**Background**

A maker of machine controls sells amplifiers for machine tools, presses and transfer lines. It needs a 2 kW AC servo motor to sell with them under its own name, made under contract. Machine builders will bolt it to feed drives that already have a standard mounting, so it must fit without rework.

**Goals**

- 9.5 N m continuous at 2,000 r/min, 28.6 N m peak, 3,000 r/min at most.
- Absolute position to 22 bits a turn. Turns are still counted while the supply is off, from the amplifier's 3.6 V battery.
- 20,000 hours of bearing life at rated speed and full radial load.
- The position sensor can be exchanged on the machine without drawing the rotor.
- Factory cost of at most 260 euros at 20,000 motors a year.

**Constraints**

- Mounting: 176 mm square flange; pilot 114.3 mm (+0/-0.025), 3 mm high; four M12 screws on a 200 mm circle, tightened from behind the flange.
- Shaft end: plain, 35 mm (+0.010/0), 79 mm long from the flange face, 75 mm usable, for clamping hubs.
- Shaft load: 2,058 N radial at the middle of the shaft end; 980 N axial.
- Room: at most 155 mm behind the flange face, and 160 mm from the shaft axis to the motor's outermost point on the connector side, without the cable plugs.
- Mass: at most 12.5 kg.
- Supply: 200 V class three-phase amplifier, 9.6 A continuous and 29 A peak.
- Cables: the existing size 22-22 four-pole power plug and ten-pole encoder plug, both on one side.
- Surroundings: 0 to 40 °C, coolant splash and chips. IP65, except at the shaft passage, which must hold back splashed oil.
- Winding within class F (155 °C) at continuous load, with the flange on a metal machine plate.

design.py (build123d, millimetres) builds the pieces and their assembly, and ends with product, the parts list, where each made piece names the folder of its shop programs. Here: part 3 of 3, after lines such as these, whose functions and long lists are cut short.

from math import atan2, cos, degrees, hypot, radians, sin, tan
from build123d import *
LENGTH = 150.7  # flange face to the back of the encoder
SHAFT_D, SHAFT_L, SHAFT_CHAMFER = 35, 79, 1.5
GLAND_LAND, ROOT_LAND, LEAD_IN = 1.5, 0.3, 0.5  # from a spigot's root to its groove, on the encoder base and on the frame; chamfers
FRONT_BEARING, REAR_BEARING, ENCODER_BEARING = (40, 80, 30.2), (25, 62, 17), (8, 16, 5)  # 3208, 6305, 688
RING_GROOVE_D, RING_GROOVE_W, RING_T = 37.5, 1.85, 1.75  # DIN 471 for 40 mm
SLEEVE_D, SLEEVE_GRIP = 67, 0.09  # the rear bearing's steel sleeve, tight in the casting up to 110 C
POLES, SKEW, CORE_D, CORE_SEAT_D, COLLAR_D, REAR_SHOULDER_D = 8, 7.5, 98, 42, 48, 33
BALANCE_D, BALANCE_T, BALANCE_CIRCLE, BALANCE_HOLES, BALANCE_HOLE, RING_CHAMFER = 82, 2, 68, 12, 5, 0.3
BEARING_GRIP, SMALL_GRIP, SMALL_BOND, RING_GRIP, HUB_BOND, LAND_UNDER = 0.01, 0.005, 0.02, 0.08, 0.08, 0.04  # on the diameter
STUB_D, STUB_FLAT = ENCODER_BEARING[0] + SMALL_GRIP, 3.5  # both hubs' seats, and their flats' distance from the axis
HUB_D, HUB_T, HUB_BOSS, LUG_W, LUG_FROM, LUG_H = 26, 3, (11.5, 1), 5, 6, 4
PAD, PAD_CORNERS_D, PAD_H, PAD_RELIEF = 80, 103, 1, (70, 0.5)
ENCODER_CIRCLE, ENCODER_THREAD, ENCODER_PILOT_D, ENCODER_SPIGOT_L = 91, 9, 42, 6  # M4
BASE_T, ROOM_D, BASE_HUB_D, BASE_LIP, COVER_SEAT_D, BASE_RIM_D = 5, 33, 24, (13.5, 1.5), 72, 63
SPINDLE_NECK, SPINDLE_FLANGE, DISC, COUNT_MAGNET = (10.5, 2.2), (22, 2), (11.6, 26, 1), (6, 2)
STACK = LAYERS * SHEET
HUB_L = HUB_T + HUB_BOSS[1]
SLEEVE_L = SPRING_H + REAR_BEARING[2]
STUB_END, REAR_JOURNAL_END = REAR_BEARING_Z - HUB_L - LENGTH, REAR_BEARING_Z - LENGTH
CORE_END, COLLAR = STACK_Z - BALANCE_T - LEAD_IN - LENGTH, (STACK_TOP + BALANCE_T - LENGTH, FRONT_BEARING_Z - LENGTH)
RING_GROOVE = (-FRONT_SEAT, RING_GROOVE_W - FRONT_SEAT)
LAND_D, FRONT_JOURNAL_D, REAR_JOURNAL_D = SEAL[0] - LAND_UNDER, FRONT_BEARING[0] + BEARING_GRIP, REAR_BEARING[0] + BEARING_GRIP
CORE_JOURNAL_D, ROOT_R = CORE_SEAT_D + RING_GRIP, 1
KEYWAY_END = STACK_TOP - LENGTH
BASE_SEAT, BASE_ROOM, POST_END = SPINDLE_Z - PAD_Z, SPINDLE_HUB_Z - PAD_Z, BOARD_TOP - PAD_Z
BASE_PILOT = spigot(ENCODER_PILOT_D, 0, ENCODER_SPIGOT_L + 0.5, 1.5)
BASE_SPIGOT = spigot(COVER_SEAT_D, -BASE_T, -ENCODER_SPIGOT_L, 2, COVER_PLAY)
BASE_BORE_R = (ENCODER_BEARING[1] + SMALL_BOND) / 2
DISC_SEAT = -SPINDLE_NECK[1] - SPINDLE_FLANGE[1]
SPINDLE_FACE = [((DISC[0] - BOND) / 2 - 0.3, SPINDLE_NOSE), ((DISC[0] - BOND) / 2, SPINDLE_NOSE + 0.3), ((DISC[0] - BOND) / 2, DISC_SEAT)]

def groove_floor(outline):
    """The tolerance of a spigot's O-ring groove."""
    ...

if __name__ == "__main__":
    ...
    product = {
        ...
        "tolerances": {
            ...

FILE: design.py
            "Bearing sleeve": {"general": "ISO 2768-mK", "datums": [[(SLEEVE_D + REAR_BEARING[1]) / 4, 0, 0], [(SLEEVE_D + SLEEVE_GRIP) / 2, 0, SLEEVE_L / 2]], "features": [
                {"at": [(SLEEVE_D + SLEEVE_GRIP) / 2, 0, SLEEVE_L / 2], "size": "js6"},
                {"at": [REAR_BEARING[1] / 2, 0, SLEEVE_L / 2], "size": "H6", "position": 0.02, "ra": 0.8}]},
            "Balance ring": {"general": "ISO 2768-mK", "datums": [[CORE_SEAT_D / 2 + 4, 0, 0]], "features": [{"at": [CORE_SEAT_D / 2, 0, BALANCE_T / 2], "size": "H7"}]},
            "Shaft": {"general": "ISO 2768-mK", "datums": [[COLLAR_D / 2 - 1, 0, COLLAR[1]], [FRONT_JOURNAL_D / 2, 0, COLLAR[1] + 5]], "features": [
                {"at": [SHAFT_D / 2, 0, SHAFT_L / 2], "size": [0, 0.01], "position": 0.02, "ra": 0.8},
                {"at": [LAND_D / 2, 0, 0], "size": "h8", "ra": 0.4},
                {"at": [RING_GROOVE_D / 2, 0, sum(RING_GROOVE) / 2], "size": "h12"},  # DIN 471
                *[{"at": [RING_GROOVE_D / 2 + 0.6, 0, z], "place": 0.03} for z in RING_GROOVE],
                {"at": [FRONT_JOURNAL_D / 2, 0, COLLAR[1] + 5], "size": "js5", "ra": 0.4},
                {"at": [-CORE_JOURNAL_D / 2, 0, KEYWAY_END - STACK / 2], "size": "js5", "position": 0.02},
                {"at": [REAR_JOURNAL_D / 2, 0, REAR_JOURNAL_END + 5], "size": "js5", "position": 0.02, "ra": 0.4},
                {"at": [-STUB_D / 2, 0, STUB_END + HUB_L / 2], "size": "js6", "position": 0.02}]},
            "Coupling hub": {"general": "ISO 2768-fK", "datums": [[0, HUB_BOSS[0] / 2 - 0.5, 0]], "features": [{"at": [-(STUB_D + HUB_BOND) / 2, 0, HUB_L / 2], "size": [-0.04, 0.04]}]},
            "Encoder base": {"general": "ISO 2768-mK", "datums": [[0, PAD / 2 - 3, 0], [BASE_PILOT[0][0], 0, ENCODER_SPIGOT_L - 1]], "features": [
                {"at": [BASE_PILOT[0][0], 0, ENCODER_SPIGOT_L - 1], "size": "h6"},
                {"at": [BASE_BORE_R, 0, BASE_SEAT + ENCODER_BEARING[2]], "size": "H7", "position": 0.02, "ra": 1.6},
                {"at": [BASE_BORE_R - 0.6, 0, BASE_SEAT], "place": 0.05},
                {"at": [BASE_SPIGOT[0][0], 0, -BASE_T - GLAND_LAND / 2], "size": "h9"},
                *[groove_floor(outline) for outline in (BASE_PILOT, BASE_SPIGOT)]]},
            "Encoder spindle": {"general": "ISO 2768-fK", "datums": [[SPINDLE_NECK[0] / 2 - 0.5, 0, 0], [STUB_D / 2, 0, ENCODER_BEARING[2]]], "features": [
                {"at": [STUB_D / 2, 0, ENCODER_BEARING[2]], "size": "js5", "ra": 0.4},
                {"at": [SPINDLE_FACE[-1][0], 0, DISC_SEAT - 0.3], "size": "h7", "position": 0.02},
                {"at": [SPINDLE_FLANGE[0] / 2 - 2, 0, DISC_SEAT], "place": 0.03}]},
        },
        "stands": False,  # bolted on by its flange in use
        "mounted": ["Front bracket-1"],
        "spec": {
            "grams": 11600, "volts": 200, "watts": 2000, "ip": 65, "rpm": 3000, "mates": [["Front bracket-1", "PCD 200"]],
            "loads": [{"on": "Shaft-1", "newtons": 2058, "way": [0, 1, 0], "at": [0, 0, LENGTH + SHAFT_L / 2]},
                      {"on": "Shaft-1", "newtons": 980, "way": [0, 0, -1], "at": [0, 0, LENGTH + SHAFT_L]}, {"joint": "shaft", "newton_metres": 28.6}],
        },
    }
